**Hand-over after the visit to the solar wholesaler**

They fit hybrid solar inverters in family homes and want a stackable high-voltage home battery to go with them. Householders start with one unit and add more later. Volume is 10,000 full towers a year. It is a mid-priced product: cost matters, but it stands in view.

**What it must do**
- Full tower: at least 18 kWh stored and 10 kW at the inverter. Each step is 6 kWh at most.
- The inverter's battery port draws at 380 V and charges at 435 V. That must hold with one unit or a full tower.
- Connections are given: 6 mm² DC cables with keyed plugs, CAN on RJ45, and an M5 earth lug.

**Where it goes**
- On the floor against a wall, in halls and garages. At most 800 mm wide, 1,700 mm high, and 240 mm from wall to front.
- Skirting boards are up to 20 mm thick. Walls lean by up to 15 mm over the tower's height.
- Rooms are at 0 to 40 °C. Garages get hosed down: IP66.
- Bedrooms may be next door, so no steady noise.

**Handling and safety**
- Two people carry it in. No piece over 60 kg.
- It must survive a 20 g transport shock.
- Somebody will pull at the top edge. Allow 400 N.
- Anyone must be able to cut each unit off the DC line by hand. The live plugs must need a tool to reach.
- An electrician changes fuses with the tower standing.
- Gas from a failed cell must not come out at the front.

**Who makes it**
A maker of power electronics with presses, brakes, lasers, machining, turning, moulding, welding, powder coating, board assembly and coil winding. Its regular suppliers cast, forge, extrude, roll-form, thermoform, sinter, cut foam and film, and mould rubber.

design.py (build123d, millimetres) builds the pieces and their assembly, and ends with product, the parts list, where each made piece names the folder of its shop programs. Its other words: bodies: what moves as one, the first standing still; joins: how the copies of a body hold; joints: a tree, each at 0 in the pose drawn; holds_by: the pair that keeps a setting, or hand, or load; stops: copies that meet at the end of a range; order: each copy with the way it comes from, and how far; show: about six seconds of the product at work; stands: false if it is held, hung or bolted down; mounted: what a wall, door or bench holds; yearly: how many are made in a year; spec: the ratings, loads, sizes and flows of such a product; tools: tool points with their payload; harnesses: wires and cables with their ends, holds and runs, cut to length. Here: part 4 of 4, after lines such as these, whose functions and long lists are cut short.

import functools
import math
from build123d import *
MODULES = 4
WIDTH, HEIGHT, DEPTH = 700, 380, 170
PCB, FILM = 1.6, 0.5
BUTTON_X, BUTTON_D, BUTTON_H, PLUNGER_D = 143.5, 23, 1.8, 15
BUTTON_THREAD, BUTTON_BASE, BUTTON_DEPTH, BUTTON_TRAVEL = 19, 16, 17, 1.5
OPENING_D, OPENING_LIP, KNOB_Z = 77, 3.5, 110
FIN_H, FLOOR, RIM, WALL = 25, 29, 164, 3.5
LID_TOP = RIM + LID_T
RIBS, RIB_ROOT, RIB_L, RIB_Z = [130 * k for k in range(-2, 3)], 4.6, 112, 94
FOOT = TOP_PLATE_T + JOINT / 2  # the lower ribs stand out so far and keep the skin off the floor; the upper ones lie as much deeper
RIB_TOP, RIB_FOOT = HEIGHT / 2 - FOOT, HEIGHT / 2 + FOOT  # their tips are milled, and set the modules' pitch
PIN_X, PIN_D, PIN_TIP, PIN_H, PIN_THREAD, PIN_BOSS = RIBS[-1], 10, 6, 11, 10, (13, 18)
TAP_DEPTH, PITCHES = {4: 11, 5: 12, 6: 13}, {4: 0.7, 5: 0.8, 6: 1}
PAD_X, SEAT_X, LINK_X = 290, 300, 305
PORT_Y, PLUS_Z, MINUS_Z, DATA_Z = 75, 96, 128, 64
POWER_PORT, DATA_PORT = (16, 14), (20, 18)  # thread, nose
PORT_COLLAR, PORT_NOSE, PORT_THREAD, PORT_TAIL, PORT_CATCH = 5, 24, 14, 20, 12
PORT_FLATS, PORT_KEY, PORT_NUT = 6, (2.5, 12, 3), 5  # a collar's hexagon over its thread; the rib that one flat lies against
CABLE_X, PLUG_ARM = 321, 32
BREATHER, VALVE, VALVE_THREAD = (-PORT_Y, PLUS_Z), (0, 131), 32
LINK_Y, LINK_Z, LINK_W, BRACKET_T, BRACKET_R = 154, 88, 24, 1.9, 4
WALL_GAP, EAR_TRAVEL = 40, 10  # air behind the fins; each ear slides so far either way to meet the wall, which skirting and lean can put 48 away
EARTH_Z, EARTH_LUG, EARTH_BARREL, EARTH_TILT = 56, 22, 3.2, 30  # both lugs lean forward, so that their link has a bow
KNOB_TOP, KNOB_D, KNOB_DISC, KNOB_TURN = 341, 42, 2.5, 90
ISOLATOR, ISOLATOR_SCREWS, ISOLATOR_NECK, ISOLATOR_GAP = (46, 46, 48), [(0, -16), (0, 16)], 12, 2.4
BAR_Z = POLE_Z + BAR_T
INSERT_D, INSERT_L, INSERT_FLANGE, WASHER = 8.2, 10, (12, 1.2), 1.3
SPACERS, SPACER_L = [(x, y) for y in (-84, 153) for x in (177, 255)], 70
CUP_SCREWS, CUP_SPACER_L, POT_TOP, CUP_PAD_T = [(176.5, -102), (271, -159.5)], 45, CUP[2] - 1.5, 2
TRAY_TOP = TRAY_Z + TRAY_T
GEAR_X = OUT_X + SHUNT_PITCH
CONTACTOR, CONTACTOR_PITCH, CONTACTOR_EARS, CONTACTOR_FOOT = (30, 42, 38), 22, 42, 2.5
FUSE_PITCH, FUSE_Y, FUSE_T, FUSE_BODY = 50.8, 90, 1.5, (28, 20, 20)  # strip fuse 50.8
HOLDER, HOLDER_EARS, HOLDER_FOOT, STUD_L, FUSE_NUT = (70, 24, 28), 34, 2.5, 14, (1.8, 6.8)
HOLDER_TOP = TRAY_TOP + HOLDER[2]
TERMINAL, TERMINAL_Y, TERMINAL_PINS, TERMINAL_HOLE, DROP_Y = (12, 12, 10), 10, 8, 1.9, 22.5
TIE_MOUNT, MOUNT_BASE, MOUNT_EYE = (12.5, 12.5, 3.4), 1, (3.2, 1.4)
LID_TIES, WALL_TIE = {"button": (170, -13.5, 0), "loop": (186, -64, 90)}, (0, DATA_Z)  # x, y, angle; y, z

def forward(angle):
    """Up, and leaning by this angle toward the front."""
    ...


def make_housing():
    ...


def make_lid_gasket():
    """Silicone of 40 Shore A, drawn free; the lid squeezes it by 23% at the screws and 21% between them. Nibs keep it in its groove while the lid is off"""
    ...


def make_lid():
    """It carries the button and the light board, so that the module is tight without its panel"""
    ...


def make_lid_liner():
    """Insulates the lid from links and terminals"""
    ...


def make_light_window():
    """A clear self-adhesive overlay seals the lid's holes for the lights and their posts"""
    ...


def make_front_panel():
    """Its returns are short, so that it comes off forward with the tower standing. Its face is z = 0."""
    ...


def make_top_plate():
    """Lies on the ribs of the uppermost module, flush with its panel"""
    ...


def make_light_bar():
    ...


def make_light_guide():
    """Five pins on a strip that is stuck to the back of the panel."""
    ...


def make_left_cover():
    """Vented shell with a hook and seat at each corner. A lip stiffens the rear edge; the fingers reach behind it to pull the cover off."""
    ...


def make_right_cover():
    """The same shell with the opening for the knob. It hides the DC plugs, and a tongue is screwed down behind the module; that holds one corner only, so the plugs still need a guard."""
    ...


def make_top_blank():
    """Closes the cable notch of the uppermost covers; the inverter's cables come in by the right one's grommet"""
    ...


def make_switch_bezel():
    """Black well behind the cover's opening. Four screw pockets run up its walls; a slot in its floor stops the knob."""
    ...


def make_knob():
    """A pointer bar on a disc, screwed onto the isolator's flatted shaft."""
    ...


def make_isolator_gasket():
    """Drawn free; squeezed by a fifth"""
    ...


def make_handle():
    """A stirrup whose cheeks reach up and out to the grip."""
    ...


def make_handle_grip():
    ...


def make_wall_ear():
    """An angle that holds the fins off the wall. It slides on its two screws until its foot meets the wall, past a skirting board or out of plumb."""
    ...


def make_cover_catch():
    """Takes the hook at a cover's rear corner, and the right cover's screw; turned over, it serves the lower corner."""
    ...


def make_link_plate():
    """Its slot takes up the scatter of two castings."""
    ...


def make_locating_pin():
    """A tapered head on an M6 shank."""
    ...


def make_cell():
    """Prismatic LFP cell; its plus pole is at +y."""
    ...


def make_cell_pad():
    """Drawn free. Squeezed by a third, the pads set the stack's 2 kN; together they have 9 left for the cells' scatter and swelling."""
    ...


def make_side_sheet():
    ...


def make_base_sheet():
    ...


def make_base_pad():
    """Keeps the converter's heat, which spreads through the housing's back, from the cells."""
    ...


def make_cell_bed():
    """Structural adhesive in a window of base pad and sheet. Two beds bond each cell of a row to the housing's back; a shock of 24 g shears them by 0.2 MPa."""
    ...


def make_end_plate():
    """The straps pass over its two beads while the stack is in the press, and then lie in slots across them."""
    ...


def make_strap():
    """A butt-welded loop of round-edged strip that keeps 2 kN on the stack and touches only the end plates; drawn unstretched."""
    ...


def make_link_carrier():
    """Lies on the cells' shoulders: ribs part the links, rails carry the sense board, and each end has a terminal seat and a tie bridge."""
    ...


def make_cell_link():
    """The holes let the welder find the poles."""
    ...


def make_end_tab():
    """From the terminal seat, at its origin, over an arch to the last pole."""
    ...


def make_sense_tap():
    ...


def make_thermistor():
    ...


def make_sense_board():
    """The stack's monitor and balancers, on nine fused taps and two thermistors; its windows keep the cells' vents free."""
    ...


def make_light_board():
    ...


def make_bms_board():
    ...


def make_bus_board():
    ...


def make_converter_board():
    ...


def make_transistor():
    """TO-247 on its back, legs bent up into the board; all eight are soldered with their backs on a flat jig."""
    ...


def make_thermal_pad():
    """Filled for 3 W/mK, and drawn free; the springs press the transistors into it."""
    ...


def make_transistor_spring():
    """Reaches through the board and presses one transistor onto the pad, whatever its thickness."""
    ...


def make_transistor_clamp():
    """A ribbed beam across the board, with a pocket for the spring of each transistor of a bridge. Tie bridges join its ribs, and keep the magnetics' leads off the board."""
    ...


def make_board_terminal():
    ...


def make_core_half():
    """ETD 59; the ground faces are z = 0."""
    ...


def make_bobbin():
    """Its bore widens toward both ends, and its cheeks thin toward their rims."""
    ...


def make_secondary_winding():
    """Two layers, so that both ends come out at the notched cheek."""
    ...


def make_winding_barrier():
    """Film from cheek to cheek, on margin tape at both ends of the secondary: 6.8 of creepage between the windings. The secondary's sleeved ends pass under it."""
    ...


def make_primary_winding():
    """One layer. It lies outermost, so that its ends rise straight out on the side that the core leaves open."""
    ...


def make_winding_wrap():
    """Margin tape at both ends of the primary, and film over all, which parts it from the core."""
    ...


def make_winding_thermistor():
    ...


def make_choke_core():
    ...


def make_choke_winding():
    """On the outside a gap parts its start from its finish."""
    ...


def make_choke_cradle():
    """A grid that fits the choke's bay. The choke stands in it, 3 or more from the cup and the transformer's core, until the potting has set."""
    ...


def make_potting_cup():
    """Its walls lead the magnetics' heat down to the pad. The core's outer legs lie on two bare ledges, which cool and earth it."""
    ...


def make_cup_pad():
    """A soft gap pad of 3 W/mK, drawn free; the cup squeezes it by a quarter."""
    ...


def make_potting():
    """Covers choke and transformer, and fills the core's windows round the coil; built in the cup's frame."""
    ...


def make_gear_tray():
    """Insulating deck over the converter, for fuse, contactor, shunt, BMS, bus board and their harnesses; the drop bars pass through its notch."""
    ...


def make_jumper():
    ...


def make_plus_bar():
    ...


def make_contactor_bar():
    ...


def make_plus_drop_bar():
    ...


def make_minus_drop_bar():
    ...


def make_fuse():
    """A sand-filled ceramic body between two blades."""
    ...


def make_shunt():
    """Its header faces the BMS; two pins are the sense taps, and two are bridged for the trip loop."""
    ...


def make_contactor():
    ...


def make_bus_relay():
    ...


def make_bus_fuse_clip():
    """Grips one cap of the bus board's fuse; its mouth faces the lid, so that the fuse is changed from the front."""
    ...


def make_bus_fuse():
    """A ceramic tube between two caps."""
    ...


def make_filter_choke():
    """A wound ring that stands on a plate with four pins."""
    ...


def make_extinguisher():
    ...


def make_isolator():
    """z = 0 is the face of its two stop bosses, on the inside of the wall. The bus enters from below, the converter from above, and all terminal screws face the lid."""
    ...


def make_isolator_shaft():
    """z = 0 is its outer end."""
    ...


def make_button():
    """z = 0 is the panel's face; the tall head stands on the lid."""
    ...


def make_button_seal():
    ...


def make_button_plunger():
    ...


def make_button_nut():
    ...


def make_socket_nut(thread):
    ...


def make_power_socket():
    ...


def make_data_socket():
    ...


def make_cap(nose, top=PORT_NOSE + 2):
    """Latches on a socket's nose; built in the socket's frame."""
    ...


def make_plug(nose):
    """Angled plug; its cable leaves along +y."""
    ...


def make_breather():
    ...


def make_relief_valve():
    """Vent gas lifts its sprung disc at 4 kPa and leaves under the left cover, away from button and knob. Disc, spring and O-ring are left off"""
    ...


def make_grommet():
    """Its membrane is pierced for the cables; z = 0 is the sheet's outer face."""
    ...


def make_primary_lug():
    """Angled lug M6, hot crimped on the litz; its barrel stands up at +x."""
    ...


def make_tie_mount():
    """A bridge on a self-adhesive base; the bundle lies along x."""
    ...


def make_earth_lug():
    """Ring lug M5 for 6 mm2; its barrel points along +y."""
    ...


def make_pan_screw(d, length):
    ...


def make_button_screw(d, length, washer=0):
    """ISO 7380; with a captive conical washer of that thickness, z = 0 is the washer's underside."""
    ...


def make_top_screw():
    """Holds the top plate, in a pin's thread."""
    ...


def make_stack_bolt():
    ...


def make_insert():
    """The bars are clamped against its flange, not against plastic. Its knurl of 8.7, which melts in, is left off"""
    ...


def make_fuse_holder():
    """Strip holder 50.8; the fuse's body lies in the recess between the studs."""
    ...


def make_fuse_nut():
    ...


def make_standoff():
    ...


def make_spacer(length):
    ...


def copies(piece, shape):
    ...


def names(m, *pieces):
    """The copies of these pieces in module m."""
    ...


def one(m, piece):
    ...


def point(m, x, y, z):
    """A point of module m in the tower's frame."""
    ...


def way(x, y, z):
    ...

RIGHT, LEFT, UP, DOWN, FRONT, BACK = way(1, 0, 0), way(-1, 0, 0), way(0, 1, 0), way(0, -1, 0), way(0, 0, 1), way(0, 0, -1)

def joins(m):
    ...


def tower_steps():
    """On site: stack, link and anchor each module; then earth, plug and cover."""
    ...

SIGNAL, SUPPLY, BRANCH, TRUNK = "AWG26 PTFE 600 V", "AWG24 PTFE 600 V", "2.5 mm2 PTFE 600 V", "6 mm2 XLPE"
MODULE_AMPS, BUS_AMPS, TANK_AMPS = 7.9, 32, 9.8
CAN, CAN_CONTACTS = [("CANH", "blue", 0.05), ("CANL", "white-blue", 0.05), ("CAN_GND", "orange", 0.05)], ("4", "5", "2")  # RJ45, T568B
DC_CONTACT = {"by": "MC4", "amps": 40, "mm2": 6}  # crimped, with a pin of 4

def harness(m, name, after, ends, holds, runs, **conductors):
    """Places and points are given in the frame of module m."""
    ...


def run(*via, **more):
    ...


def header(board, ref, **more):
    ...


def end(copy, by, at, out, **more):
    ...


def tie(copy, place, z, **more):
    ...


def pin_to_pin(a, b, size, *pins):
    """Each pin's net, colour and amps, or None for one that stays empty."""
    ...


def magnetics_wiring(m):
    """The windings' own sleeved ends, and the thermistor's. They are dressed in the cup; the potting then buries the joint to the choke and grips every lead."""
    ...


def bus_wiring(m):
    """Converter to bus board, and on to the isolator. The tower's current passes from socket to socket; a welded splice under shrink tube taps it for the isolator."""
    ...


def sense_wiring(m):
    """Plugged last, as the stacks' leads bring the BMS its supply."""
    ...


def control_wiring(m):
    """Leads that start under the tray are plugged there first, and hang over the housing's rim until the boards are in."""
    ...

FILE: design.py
def lid_wiring(m):
    """Laid on the lid at the bench. A loop hangs in front of the BMS, and lets the lid come off far enough for a hand to reach the plug."""
    light, screwed = one(m, "Light board"), one(m, "Light board screw")
    yield harness(m, "Button", screwed, {"button": end(one(m, "Button"), "lead", (BUTTON_X + BUTTON_BASE / 2, 0, DEPTH - BUTTON_DEPTH + 2), RIGHT), "light": header(light, "J2")}, {},
                  [run("button", 55, (158, 6, 155), (149, 13, 156), (135, 13, 156), "light", cover="twisted")],
                  wires=pin_to_pin("button", "light", SIGNAL, ("LAMP", "red", 0.005), ("GND", "black", 0.005), ("KEY", "white", 0.001), ("GND", "black", 0.001)))
    yield harness(m, "Light", screwed, {"light": header(light, "J1"), "bms": header(one(m, "BMS board"), "J3", after=f"@lid {m + 1}")},
                  {name: tie(mount, place, RIM - FILM - TIE_MOUNT[2] - 1.7) for (name, place), mount in zip(LID_TIES.items(), names(m, "Tie mount")[1:])},
                  [run("light", 52, (140, -13.5, 157), "button", 61, "loop", 150, (187, -100, 156), (200, -118, 150), (211, -98, 145), (193, -70, 141), "bms", cover="sleeve")],
                  wires=pin_to_pin("bms", "light", SIGNAL, ("+3V3", "orange", 0.03), ("DATA", "white", 0.001), ("CLOCK", "yellow", 0.001), ("LATCH", "blue", 0.001),
                                   ("KEY", "grey", 0.001), ("GND", "black", 0.03)))


def link_wiring(m):
    """Ready-made links to the module above. The earth is screwed on first; the others pass behind the grip, with a bow that lets each plug come off."""
    def ends(host, piece, at, out, **more):
        (x, y, z), (_, dy, dz) = at, out
        return {"below": end(one(m, host), at=at, out=way(*out), drawn=one(m, piece), **more),
                "above": end(names(m + 1, host)[-1], at=(x, HEIGHT - y, z), out=way(0, -dy, dz), drawn=names(m + 1, piece)[-1], **more)}
    barrel = tuple(Vector(LINK_X + EARTH_BARREL, LINK_Y, EARTH_Z) + Vector(forward(EARTH_TILT)) * EARTH_LUG)
    yield harness(m, "Earth link", one(m, "Earth lug"), ends("Housing", "Earth lug", barrel, forward(EARTH_TILT), by="ring M5"), {}, [run("below", 36, "above")],
                  wires=pin_to_pin("below", "above", TRUNK, ("PE", "green-yellow", 0)))
    for name, z, contact, cable in (
            ("Plus", PLUS_Z, {**DC_CONTACT, "keyed": "plus key, red"}, {"kind": "1x6 XLPE cable red", "d": 6.5, "cores": [["TOWER_PLUS", "1", "1", "red", BUS_AMPS]]}),
            ("Minus", MINUS_Z, {**DC_CONTACT, "keyed": "minus key, black"}, {"kind": "1x6 XLPE cable black", "d": 6.5, "cores": [["TOWER_MINUS", "1", "1", "black", BUS_AMPS]]}),
            ("Data", DATA_Z, {"by": "RJ45"}, {"kind": "Cat5e outdoor patch cable", "d": 6, "cores": [[net, pin, pin, *rest] for pin, (net, *rest) in zip(CAN_CONTACTS, CAN)]})):
        yield harness(m, f"{name} link", one(m, f"{name} plug"), ends(f"{name} socket", f"{name} plug", (CABLE_X, PORT_Y + PLUG_ARM, z), (0, 1, 0), **contact), {},
                      [run("below", 170, (CABLE_X, HEIGHT / 2, z - 14), "above")], cables=[{**cable, "from": "below", "to": "above"}])


def harnesses(m):
    return [*magnetics_wiring(m), *control_wiring(m), *bus_wiring(m), *sense_wiring(m), *lid_wiring(m), *(link_wiring(m) if m < MODULES - 1 else [])]


if __name__ == "__main__":
    pan_m4 = make_pan_screw(4, 10)
    button_m6 = make_button_screw(6, 12)
    transistor, power_socket, power_plug = make_transistor(), make_power_socket(), make_plug(POWER_PORT[1])
    assembly = Compound(children=[
        *copies("Housing", make_housing()),  # Housing
        *copies("Lid gasket", make_lid_gasket()),  # Lid gasket
        *copies("Lid", make_lid()),  # Lid
        *copies("Lid liner", make_lid_liner()),  # Lid liner
        *copies("Lid screw", make_button_screw(4, 8)),  # Lid screw
        *copies("Light window", make_light_window()),  # Light window
        *copies("Cover catch", make_cover_catch()),  # Cover catch
        *copies("Catch screw", pan_m4),  # Catch screw
        *copies("Cover screw", make_pan_screw(4, 8)),  # Cover screw
        *copies("Isolator", make_isolator()),  # Isolator
        *copies("Isolator shaft", make_isolator_shaft()),  # Isolator shaft
        *copies("Isolator gasket", make_isolator_gasket()),  # Isolator gasket
        *copies("Isolator screw", make_pan_screw(4, 12)),  # Isolator screw
        *copies("Switch bezel", make_switch_bezel()),  # Switch bezel
        *copies("Bezel screw", pan_m4),  # Bezel screw
        *copies("Knob", make_knob()),  # Knob
        *copies("Knob screw", make_pan_screw(3, 8)),  # Knob screw
        *copies("Plus socket", power_socket),  # Plus socket
        *copies("Minus socket", power_socket),  # Minus socket
        *copies("Data socket", make_data_socket()),  # Data socket
        *copies("Power socket nut", make_socket_nut(POWER_PORT[0])),  # Power socket nut
        *copies("Data socket nut", make_socket_nut(DATA_PORT[0])),  # Data socket nut
        *copies("Breather", make_breather()),  # Breather
        *copies("Relief valve", make_relief_valve()),  # Relief valve
        *copies("Handle", make_handle()),  # Handle
        *copies("Handle screw", button_m6),  # Handle screw
        *copies("Handle grip", make_handle_grip()),  # Handle grip
        *copies("Wall ear", make_wall_ear()),  # Wall ear
        *copies("Ear screw", button_m6),  # Ear screw
        *copies("Cell", make_cell()),  # Cell
        *copies("Cell pad", make_cell_pad()),  # Cell pad
        *copies("End plate", make_end_plate()),  # End plate
        *copies("Side sheet", make_side_sheet()),  # Side sheet
        *copies("Base sheet", make_base_sheet()),  # Base sheet
        *copies("Base pad", make_base_pad()),  # Base pad
        *copies("Cell bed", make_cell_bed()),  # Cell bed
        *copies("Strap", make_strap()),  # Strap
        *copies("Link carrier", make_link_carrier()),  # Link carrier
        *copies("Carrier insert", make_insert()),  # Carrier insert
        *copies("Carrier screw", pan_m4),  # Carrier screw
        *copies("Cell link", make_cell_link()),  # Cell link
        *copies("End tab", make_end_tab()),  # End tab
        *copies("Sense board", make_sense_board()),  # Sense board
        *copies("Sense tap", make_sense_tap()),  # Sense tap
        *copies("Thermistor", make_thermistor()),  # Thermistor
        *copies("Stack bolt", make_stack_bolt()),  # Stack bolt
        *copies("Converter board", make_converter_board()),  # Converter board
        *copies("Cell side transistor", transistor),  # Cell side transistor
        *copies("Bus side transistor", transistor),  # Bus side transistor
        *copies("Thermal pad", make_thermal_pad()),  # Thermal pad
        *copies("Board terminal", make_board_terminal()),  # Board terminal
        *copies("Filter choke", make_filter_choke()),  # Filter choke
        *copies("Transistor spring", make_transistor_spring()),  # Transistor spring
        *copies("Transistor clamp", make_transistor_clamp()),  # Transistor clamp
        *copies("Converter screw", make_pan_screw(4, 14)),  # Converter screw
        *copies("Core half", make_core_half()),  # Core half
        *copies("Bobbin", make_bobbin()),  # Bobbin
        *copies("Primary winding", make_primary_winding()),  # Primary winding
        *copies("Winding barrier", make_winding_barrier()),  # Winding barrier
        *copies("Secondary winding", make_secondary_winding()),  # Secondary winding
        *copies("Winding wrap", make_winding_wrap()),  # Winding wrap
        *copies("Winding thermistor", make_winding_thermistor()),  # Winding thermistor
        *copies("Choke core", make_choke_core()),  # Choke core
        *copies("Choke winding", make_choke_winding()),  # Choke winding
        *copies("Choke cradle", make_choke_cradle()),  # Choke cradle
        *copies("Cup pad", make_cup_pad()),  # Cup pad
        *copies("Potting cup", make_potting_cup()),  # Potting cup
        *copies("Potting", make_potting()),  # Potting
        *copies("Cup spacer", make_spacer(CUP_SPACER_L)),  # Cup spacer
        *copies("Cup screw", pan_m4),  # Cup screw
        *copies("Primary lug", make_primary_lug()),  # Primary lug
        *copies("Lug screw", make_button_screw(6, 12, WASHER)),  # Lug screw
        *copies("Spacer", make_spacer(SPACER_L)),  # Spacer
        *copies("Gear tray", make_gear_tray()),  # Gear tray
        *copies("Tray screw", pan_m4),  # Tray screw
        *copies("Fuse holder", make_fuse_holder()),  # Fuse holder
        *copies("Holder screw", make_pan_screw(3.5, 9.5)),  # Holder screw
        *copies("Shunt insert", make_insert()),  # Shunt insert
        *copies("Contactor", make_contactor()),  # Contactor
        *copies("Contactor screw", make_pan_screw(3.5, 9.5)),  # Contactor screw
        *copies("Extinguisher", make_extinguisher()),  # Extinguisher
        *copies("BMS board", make_bms_board()),  # BMS board
        *copies("BMS screw", make_pan_screw(2.9, 9.5)),  # BMS screw
        *copies("Bus board", make_bus_board()),  # Bus board
        *copies("Bus relay", make_bus_relay()),  # Bus relay
        *copies("Bus fuse clip", make_bus_fuse_clip()),  # Bus fuse clip
        *copies("Bus fuse", make_bus_fuse()),  # Bus fuse
        *copies("Bus board screw", make_pan_screw(2.9, 9.5)),  # Bus board screw
        *copies("Tie mount", make_tie_mount()),  # Tie mount
        *copies("Jumper", make_jumper()),  # Jumper
        *copies("Plus bar", make_plus_bar()),  # Plus bar
        *copies("Fuse", make_fuse()),  # Fuse
        *copies("Contactor bar", make_contactor_bar()),  # Contactor bar
        *copies("Plus drop bar", make_plus_drop_bar()),  # Plus drop bar
        *copies("Minus drop bar", make_minus_drop_bar()),  # Minus drop bar
        *copies("Shunt", make_shunt()),  # Shunt
        *copies("Fuse nut", make_fuse_nut()),  # Fuse nut
        *copies("Post screw", make_button_screw(6, 14, WASHER)),  # Post screw
        *copies("Terminal screw", make_button_screw(6, 12, WASHER)),  # Terminal screw
        *copies("Front panel", make_front_panel()),  # Front panel
        *copies("Panel screw", make_pan_screw(4, 8)),  # Panel screw
        *copies("Light bar", make_light_bar()),  # Light bar
        *copies("Light guide", make_light_guide()),  # Light guide
        *copies("Standoff", make_standoff()),  # Standoff
        *copies("Light board", make_light_board()),  # Light board
        *copies("Light board screw", make_pan_screw(3, 6)),  # Light board screw
        *copies("Button", make_button()),  # Button
        *copies("Button seal", make_button_seal()),  # Button seal
        *copies("Button plunger", make_button_plunger()),  # Button plunger
        *copies("Button nut", make_button_nut()),  # Button nut

        *copies("Right cover", make_right_cover()),  # Right cover
        *copies("Left cover", make_left_cover()),  # Left cover
        *copies("Locating pin", make_locating_pin()),  # Locating pin
        *copies("Top plate", make_top_plate()),  # Top plate
        *copies("Top screw", make_top_screw()),  # Top screw
        *copies("Link plate", make_link_plate()),  # Link plate
        *copies("Link screw", button_m6),  # Link screw
        *copies("Top blank", make_top_blank()),  # Top blank
        *copies("Grommet", make_grommet()),  # Grommet
        *copies("Blank screw", make_button_screw(6, 10)),  # Blank screw
        *copies("Earth lug", make_earth_lug()),  # Earth lug
        *copies("Earth screw", make_button_screw(5, 10, WASHER)),  # Earth screw
        *copies("Plus plug", power_plug),  # Plus plug
        *copies("Minus plug", power_plug),  # Minus plug
        *copies("Data plug", make_plug(DATA_PORT[1])),  # Data plug
        *copies("Power cap", make_cap(POWER_PORT[1])),  # Power cap
        *copies("Data cap", make_cap(DATA_PORT[1])),  # Data cap
        *copies("Bus terminator", make_cap(DATA_PORT[1], PORT_NOSE + 14)),  # Bus terminator
    ])


def made(piece, material, finish, **more):
    return {piece: {"folder": piece.lower().replace(" ", "_"), "material": material, "finish": finish, **more}}


def bought(piece, name, material, finish, grams, *threads):
    return {piece: {"bought": name, "material": material, "finish": finish, "grams": grams, **({"threads": list(threads)} if threads else {})}}


def standard(name, *pieces, **more):
    return {piece: {"bought": name, **more} for piece in pieces}


def thread(male, d, pitch, z0, z1, at=(0, 0)):
    return {"male": male, "d": d, "pitch": pitch, "from": [*at, z0], "to": [*at, z1]}


WHITE_PAINT, WHITE_PLASTIC, BLACK, STAINLESS = "#f4f4f2 paint", "#f4f4f2 plastic", "black plastic", "stainless steel"
ISOLATOR_UNIT = "rotary DC isolator switch, 2 poles, 600 V 32 A, early-break auxiliary contact, screw terminals, spring detent, IP66"
BUTTON_UNIT = "momentary push button switch 19 mm, tall head, 24 V 50 mA, lit by a 3 V LED, spring return, IP67, on four leads"
INSERT_UNIT = "knurled heat-set insert M6x10 with a flange of 12"
PIN_THREADS = [{"male": False, "d": 6, "pitch": 1, "from": [s * PIN_X, RIB_TOP, RIB_Z], "to": [s * PIN_X, RIB_TOP - TAP_DEPTH[6], RIB_Z]} for s in (-1, 1)]
KNOBS, BUTTONS = ([f"{name} {m + 1}" for m in range(MODULES)] for name in ("knob", "button"))

product = {
    "name": "Stackable high-voltage home battery",
    "yearly": 10000,
    "pieces": {
        **made("Housing", "aluminium A380", WHITE_PAINT, threads=PIN_THREADS),
        **made("Lid", "galvanised steel DX51D", "zinc steel"),
        **made("Lid gasket", "silicone", "grey rubber"),
        **made("Lid liner", "PC V0", BLACK),
        **made("Light window", "PC V0", "clear"),
        **made("Front panel", "galvanised steel DX51D", WHITE_PAINT),
        **made("Top plate", "aluminium 5052-H32", WHITE_PAINT),
        **made("Light bar", "PC", BLACK),
        **made("Light guide", "PC", "white plastic"),
        **made("Right cover", "PC-ABS V0", WHITE_PLASTIC),
        **made("Left cover", "PC-ABS V0", WHITE_PLASTIC),
        **made("Top blank", "galvanised steel DX51D", WHITE_PAINT),
        **made("Switch bezel", "PA6-GF30 V0", BLACK),
        **made("Knob", "PA6-GF30 V0", "#333335 plastic"),
        **made("Isolator gasket", "rubber EPDM", "black rubber"),
        **made("Handle", "structural steel S355", "zinc steel"),
        **made("Handle grip", "mild steel S235", "zinc steel"),
        **made("Cover catch", "mild steel S235", "zinc steel"),
        **made("Wall ear", "mild steel S235", "zinc steel"),
        **made("Link plate", "mild steel S235", "zinc steel"),
        **made("Locating pin", "cold-heading steel C10C", "zinc steel", threads=[thread(True, 6, 1, -1, -PIN_THREAD)]),
        **made("Cell pad", "foam", "light grey rubber"),
        **made("End plate", "aluminium 6063-T6", "aluminium"),
        **made("Side sheet", "PC V0", BLACK),
        **made("Base sheet", "PC V0", BLACK),
        **made("Base pad", "foam", "light grey rubber"),
        **made("Cell bed", "cast polyurethane", "#d8c8a0 plastic"),
        **made("Strap", "stainless steel 304", STAINLESS, flexible=True),
        **made("Link carrier", "PC-ABS V0", BLACK),
        **made("Cell link", "aluminium 1350", "aluminium"),
        **made("End tab", "aluminium 1350", "aluminium"),
        **made("Sense tap", "nickel alloy 200", "nickel"),
        **made("Sense board", "FR4", "green plastic"),
        **made("Light board", "FR4", "green plastic"),
        **made("BMS board", "FR4", "green plastic"),
        **made("Bus board", "FR4", "green plastic"),
        **made("Converter board", "FR4", "green plastic"),
        **made("Thermal pad", "silicone", "#d9a0a8 rubber"),
        **made("Transistor spring", "spring steel", "zinc steel"),
        **made("Transistor clamp", "PPS-GF40", BLACK),
        **made("Core half", "ceramic ferrite MnZn", "dark grey plastic"),
        **made("Bobbin", "PBT-GF30 V0", BLACK),
        **made("Primary winding", "copper winding", "copper"),
        **made("Winding barrier", "insulation winding", "yellow plastic"),
        **made("Secondary winding", "copper winding", "copper"),
        **made("Winding wrap", "insulation winding", "yellow plastic"),
        **made("Choke core", "powder core iron", "dark grey plastic"),
        **made("Choke winding", "copper winding", "copper"),
        **made("Choke cradle", "PBT-GF30 V0", BLACK),
        **made("Cup pad", "silicone", "#d9a0a8 rubber"),
        **made("Potting cup", "aluminium A380", "aluminium"),
        **made("Potting", "cast epoxy", BLACK),
        **made("Gear tray", "PA6-GF30 V0", "dark grey plastic"),
        **made("Jumper", "copper ETP", "tin"),
        **made("Plus bar", "copper ETP", "tin"),
        **made("Contactor bar", "copper ETP", "tin"),
        **made("Plus drop bar", "copper ETP", "tin"),
        **made("Minus drop bar", "copper ETP", "tin"),
        **bought("Cell", "prismatic LFP cell 3.2 V 100 Ah, 160 x 50 x 118.5", "aluminium 3003-H14", "#1f4fc0 plastic", 1990),
        **bought("Thermistor", "film NTC thermistor 10 k", "polyimide film", "#c8862a plastic", 0.1),
        **bought("Winding thermistor", "epoxy bead NTC thermistor 10 k for 155 C, on a lead", "epoxy moulding compound", BLACK, 0.15),
        **bought("Cell side transistor", "MOSFET TO-247 100 V 1.7 mOhm, 12 W lost", "epoxy moulding compound", BLACK, 6),
        **bought("Bus side transistor", "SiC MOSFET TO-247 900 V 65 mOhm, 5 W lost", "epoxy moulding compound", BLACK, 6),
        **bought("Board terminal", "solder-in screw terminal M6, 100 A", "brass C360", "tin", 10, thread(False, 6, 1, TERMINAL[2], 0.5)),
        **bought("Filter choke", "nanocrystalline common-mode choke 2 x 10 mH 12 A, 500 V DC", "copper", "copper", 50),
        **bought("Bus relay", "DC power relay with blow-out magnets, two poles in series for 600 V DC 30 A, coil 12 V 2.3 W", "PBT-GF30 V0", BLACK, 100),
        **bought("Bus fuse clip", "solder-in clip for a fuse 10 x 38, 30 A", "copper", "tin", 1.4),
        **bought("Bus fuse", "cartridge fuse 10 x 38, ceramic, 1000 V DC 12 A", "copper", "#d8d2c0 plastic", 10),
        **bought("Primary lug", "angled tube lug M6 for 25 mm2", "copper", "tin", 16),
        **bought("Fuse", "strip fuse 50.8, sand-filled ceramic, 150 V DC 100 A, 20 kA", "copper", "#d8d2c0 plastic", 40),
        **bought("Shunt", "current shunt 100 A 0.25 mOhm with a JST GH header", "copper", "copper", 20),
        **bought("Contactor", "sealed DC contactor 80 V 100 A, coil 12 V 3 W on two leads", "PBT-GF30 V0", BLACK, 150,
                 *[thread(False, 6, 1, BAR_Z - TRAY_TOP, BAR_Z - TRAY_TOP - 10, (0, s * CONTACTOR_PITCH / 2)) for s in (-1, 1)]),
        **bought("Extinguisher", "self-adhesive aerosol extinguisher 10 g, heat triggered", "stainless steel 304", "red paint", 85),
        **bought("Isolator", ISOLATOR_UNIT, "PA6-GF30 V0", "dark grey plastic", 150, *[thread(False, 4, 0.7, 0, -8, at) for at in ISOLATOR_SCREWS]),
        **bought("Isolator shaft", ISOLATOR_UNIT, "stainless steel 304", STAINLESS, 22, thread(False, 3, 0.5, 0, -8)),
        **bought("Button", BUTTON_UNIT, "stainless steel 304", STAINLESS, 16, thread(True, BUTTON_THREAD, 1, LID_TOP - DEPTH, -12)),
        **bought("Button plunger", BUTTON_UNIT, "stainless steel 304", STAINLESS, 4),
        **bought("Button nut", "panel nut M19 x 1", "brass C360", "nickel", 3, thread(False, BUTTON_THREAD, 1, 3, 0)),
        **bought("Plus socket", "sealed DC panel socket M16, 1000 V 40 A, keyed plus", "PA6 V0", "#d8401e plastic", 18, thread(True, POWER_PORT[0], 1.5, 0, -PORT_THREAD)),
        **bought("Minus socket", "sealed DC panel socket M16, 1000 V 40 A, keyed minus", "PA6 V0", BLACK, 18, thread(True, POWER_PORT[0], 1.5, 0, -PORT_THREAD)),
        **bought("Data socket", "sealed RJ45 panel socket M20 with a JST PH header behind", "PA6 V0", BLACK, 16, thread(True, DATA_PORT[0], 1.5, 0, -PORT_THREAD)),
        **bought("Power socket nut", "gland lock nut M16 x 1.5", "PA6 V0", BLACK, 1.5, thread(False, POWER_PORT[0], 1.5, PORT_NUT, 0)),
        **bought("Data socket nut", "gland lock nut M20 x 1.5", "PA6 V0", BLACK, 2, thread(False, DATA_PORT[0], 1.5, PORT_NUT, 0)),
        **bought("Plus plug", "angled DC plug 1000 V 40 A for 6 mm2, keyed plus", "PA6 V0", "#d8401e plastic", 26),
        **bought("Minus plug", "angled DC plug 1000 V 40 A for 6 mm2, keyed minus", "PA6 V0", BLACK, 26),
        **bought("Data plug", "sealed angled RJ45 plug", "PA6 V0", BLACK, 20),
        **bought("Power cap", "sealing cap for a DC socket", "PA6 V0", BLACK, 4),
        **bought("Data cap", "sealing cap for an RJ45 socket", "PA6 V0", BLACK, 5),
        **bought("Bus terminator", "sealed RJ45 terminator plug 120 ohm", "PA6 V0", BLACK, 12),
        **bought("Breather", "membrane breather vent M12 x 1.5 with O-ring, IP68", "PA6 V0", BLACK, 3, thread(True, 12, 1.5, 0, -9)),
        **bought("Relief valve", "battery pressure relief valve M32 x 1.5 with O-ring, opens at 4 kPa, 30 L/s at 10 kPa, IP68", "aluminium 6061-T6", "aluminium", 30,
                 thread(True, VALVE_THREAD, 1.5, 0, -6)),
        **bought("Tie mount", "cable tie mount 12.5 x 12.5, acrylic adhesive for 105 C", "PA6 V0", BLACK, 0.3),
        **bought("Grommet", "membrane grommet for a hole of 20", "rubber EPDM", "#f4f4f2 rubber", 1),
        **bought("Top screw", "low head socket screw M6x12, head painted", "stainless steel 304", WHITE_PAINT, 3, thread(True, 6, 1, 0, -12)),
        **bought("Knob screw", "pan head screw M3x8 with locking patch", "stainless steel 304", "blackened steel", 0.7, thread(True, 3, 0.5, 0, -8)),
        **bought("Carrier insert", INSERT_UNIT, "brass C360", "brass", 3, thread(False, 6, 1, 0, -INSERT_L)),
        **bought("Shunt insert", INSERT_UNIT, "brass C360", "brass", 3, thread(False, 6, 1, 0, -INSERT_L)),
        **bought("Earth lug", "ring lug M5 for 6 mm2", "copper", "tin", 3),
        **bought("Spacer", "hexagon spacer M4 x 70, male and female", "brass C360", "nickel", 25, thread(True, 4, 0.7, 0, -8), thread(False, 4, 0.7, SPACER_L, SPACER_L - 10)),
        **bought("Cup spacer", "hexagon spacer M4 x 45, male and female", "brass C360", "nickel", 16, thread(True, 4, 0.7, 0, -8), thread(False, 4, 0.7, CUP_SPACER_L, CUP_SPACER_L - 10)),
        **bought("Lug screw", "button head screw M6x12 with captive conical washer", "bolt steel 23MnB4", "zinc steel", 5, thread(True, 6, 1, 0, WASHER - 12)),
        **bought("Post screw", "button head screw M6x14 with captive conical washer", "bolt steel 23MnB4", "zinc steel", 6, thread(True, 6, 1, 0, WASHER - 14)),
        **bought("Terminal screw", "button head screw M6x12 with captive conical washer", "bolt steel 23MnB4", "zinc steel", 5, thread(True, 6, 1, 0, WASHER - 12)),
        **bought("Fuse holder", "holder for a strip fuse, two M8 studs at 50.8, 150 V 300 A", "PA6 V0", BLACK, 60,
                 *[thread(True, 8, 1.25, HOLDER[2], HOLDER[2] + STUD_L, (s * FUSE_PITCH / 2, 0)) for s in (-1, 1)]),
        **bought("Fuse nut", "hexagon nut M8 with captive conical washer", "bolt steel 23MnB4", "zinc steel", 7, thread(False, 8, 1.25, sum(FUSE_NUT), 0)),
        **bought("Earth screw", "button head screw M5x10 with captive toothed washer", "stainless steel 304", STAINLESS, 3, thread(True, 5, 0.8, 0, WASHER - 10)),
        **standard("ISO7380 M4x8", "Lid screw", finish=STAINLESS),
        **standard("ISO7045 M4x8", "Panel screw", "Cover screw", finish=STAINLESS),
        **standard("ISO7045 M4x14", "Converter screw"),
        **standard("ISO7045 M4x10", "Carrier screw", "Tray screw", "Cup screw"),
        **standard("ISO7045 M4x10", "Catch screw", finish=STAINLESS),
        **standard("ISO7045 M4x10", "Bezel screw", finish="blackened steel"),
        **standard("ISO7045 M4x12", "Isolator screw", finish=STAINLESS),
        **standard("ISO7045 M3x6", "Light board screw"),
        **standard("ISO7380 M6x12", "Handle screw", "Ear screw", "Link screw", finish=STAINLESS),
        **standard("ISO7380 M6x10", "Blank screw", finish=STAINLESS),
        **standard("ISO4762 M6x100", "Stack bolt"),
        **standard("TAPPING 2.9x9.5", "BMS screw", "Bus board screw"),
        **standard("TAPPING 3.5x9.5", "Contactor screw", "Holder screw"),
        **standard("ORING 19x1", "Button seal"),
        **standard("STANDOFF M3x5", "Standoff"),
    },
    "bodies": {
        "tower": ["Housing-1"],
        **{name: names(m, "Knob", "Isolator shaft", "Knob screw") for m, name in enumerate(KNOBS)},
        **{name: names(m, "Button plunger") for m, name in enumerate(BUTTONS)},
    },
    "joins": [join for m in range(MODULES) for join in joins(m)],
    # Nothing is driven: the knobs (0 is off) and the buttons are worked by hand. Detent and return spring are inside the bought switches.
    "joints": [
        *[{"name": name, "type": "hinge", "on": "tower", "moves": name, "at": point(m, PAD_X, 0, KNOB_Z), "axis": LEFT, "range": [0, KNOB_TURN],
           "holds_by": names(m, "Isolator", "Isolator shaft")} for m, name in enumerate(KNOBS)],
        *[{"name": name, "type": "slide", "on": "tower", "moves": name, "at": point(m, BUTTON_X, 0, DEPTH), "axis": BACK, "range": [0, BUTTON_TRAVEL]} for m, name in enumerate(BUTTONS)],
    ],
    "stops": [
        *[{"joint": name, "at": at, "between": names(m, "Knob", "Switch bezel")} for m, name in enumerate(KNOBS) for at in (0, KNOB_TURN)],
        *[{"joint": name, "at": at, "between": names(m, "Button plunger", "Button")} for m, name in enumerate(BUTTONS) for at in (0, BUTTON_TRAVEL)],
    ],
    # Supplies, in each module:
    #   cells, 51.2 V 61 A (71 A when empty): plus bar, fuse, contactor and drop bar to the converter, back by drop bar and shunt;
    #   bus, 380 to 435 V, 7.9 A a module and 32 A in all: converter with its filter, bus board (DC relay with precharge, 12 A fuse), isolator, sockets, link cables; the inverter plugs into the top sockets;
    #   control, 12 V 1 A: made on the BMS board from the cells, through the sense harnesses; the converter makes its own from its link.
    # Loads and inputs: transformer, choke and their thermistor on the converter by lugs and plugs; taps and thermistors on each stack's sense board. Both sense boards, the
    # contactor's coil, shunt, converter control, light board (with the button) and data sockets each reach the BMS board by a harness of their own.
    # The isolator's auxiliary contact goes to the bus board; that board's relay coil and wake signal go in the same harness to the converter, and the signal on to the BMS.
    # Earth: the inverter's goes to the top module's upper screw, and a link joins each housing to the next; lid and panel are bonded by their screws, filter and potting cup by their spacers.
    # A trip loop runs through the shunt's plug, out to the lower sense board, across to the upper one at the left, and back; if it opens, converter and contactor drop out.
    "harnesses": [found for m in range(MODULES) for found in harnesses(m)],
    "order": tower_steps(),  # each stack is held in a press while its straps go on
    "show": [
        *[{"move": {name: KNOB_TURN}, "seconds": 0.7} for name in KNOBS],
        {"move": {name: BUTTON_TRAVEL for name in BUTTONS}, "seconds": 0.5},
        {"move": {name: 0 for name in BUTTONS}, "seconds": 0.4},
        {"light": True, "seconds": 1.5},
        {"move": {name: 0 for name in KNOBS}, "seconds": 0.8},
    ],
    "stands": False,
    "mounted": [name for m in range(MODULES) for name in names(m, "Wall ear")],  # the floor bears its weight; unanchored it would tip at 4 degrees, so the ears hold it to the wall
    "spec": {
        "size": [WIDTH, DEPTH + WALL_GAP, round(MODULES * HEIGHT + FOOT)],  # the modules' 700 x 170 x 1520, with wall ears and feet
        "grams": MODULES * 52000,
        # Estimates: 58.4 V on 16 x 0.45 + 2.5 mOhm; a module loses 68 W in transistors, 18 in magnetics, 27 in other gear and 32 in cells
        "volts": 380, "amps": BUS_AMPS, "hz": 0, "ka": 6, "watts": 12000, "watts_lost": 580, "cooling": "AN", "ip": "IP66",
        "swap": {"pull": UP, "grip": one(MODULES - 1, "Handle grip"), "release": "screws", "live": False, "tools": True},
        "mates": [["Breather-1", "gland M12"], ["Relief valve-1", "gland M32"], ["Plus socket-1", "gland M16"], ["Minus socket-1", "gland M16"], ["Data socket-1", "gland M20"],
                  ["Fuse-1", "strip fuse 50.8"], ["Fuse holder-1", "strip holder 50.8", point(0, GEAR_X, FUSE_Y, HOLDER_TOP), FRONT],
                  ["Jumper-1", "lug M6"], ["End tab-1", "lug M6"],
                  ["Core half-1", "ETD core 59"], ["Bobbin-1", "ETD bobbin 59"]],
        "loads": [{"on": "Housing-1", "newtons": 1530, "way": DOWN}, {"on": one(MODULES - 1, "Handle grip"), "newtons": 510, "way": UP}, {"joint": KNOBS[0], "newton_metres": 2}],
    },
}
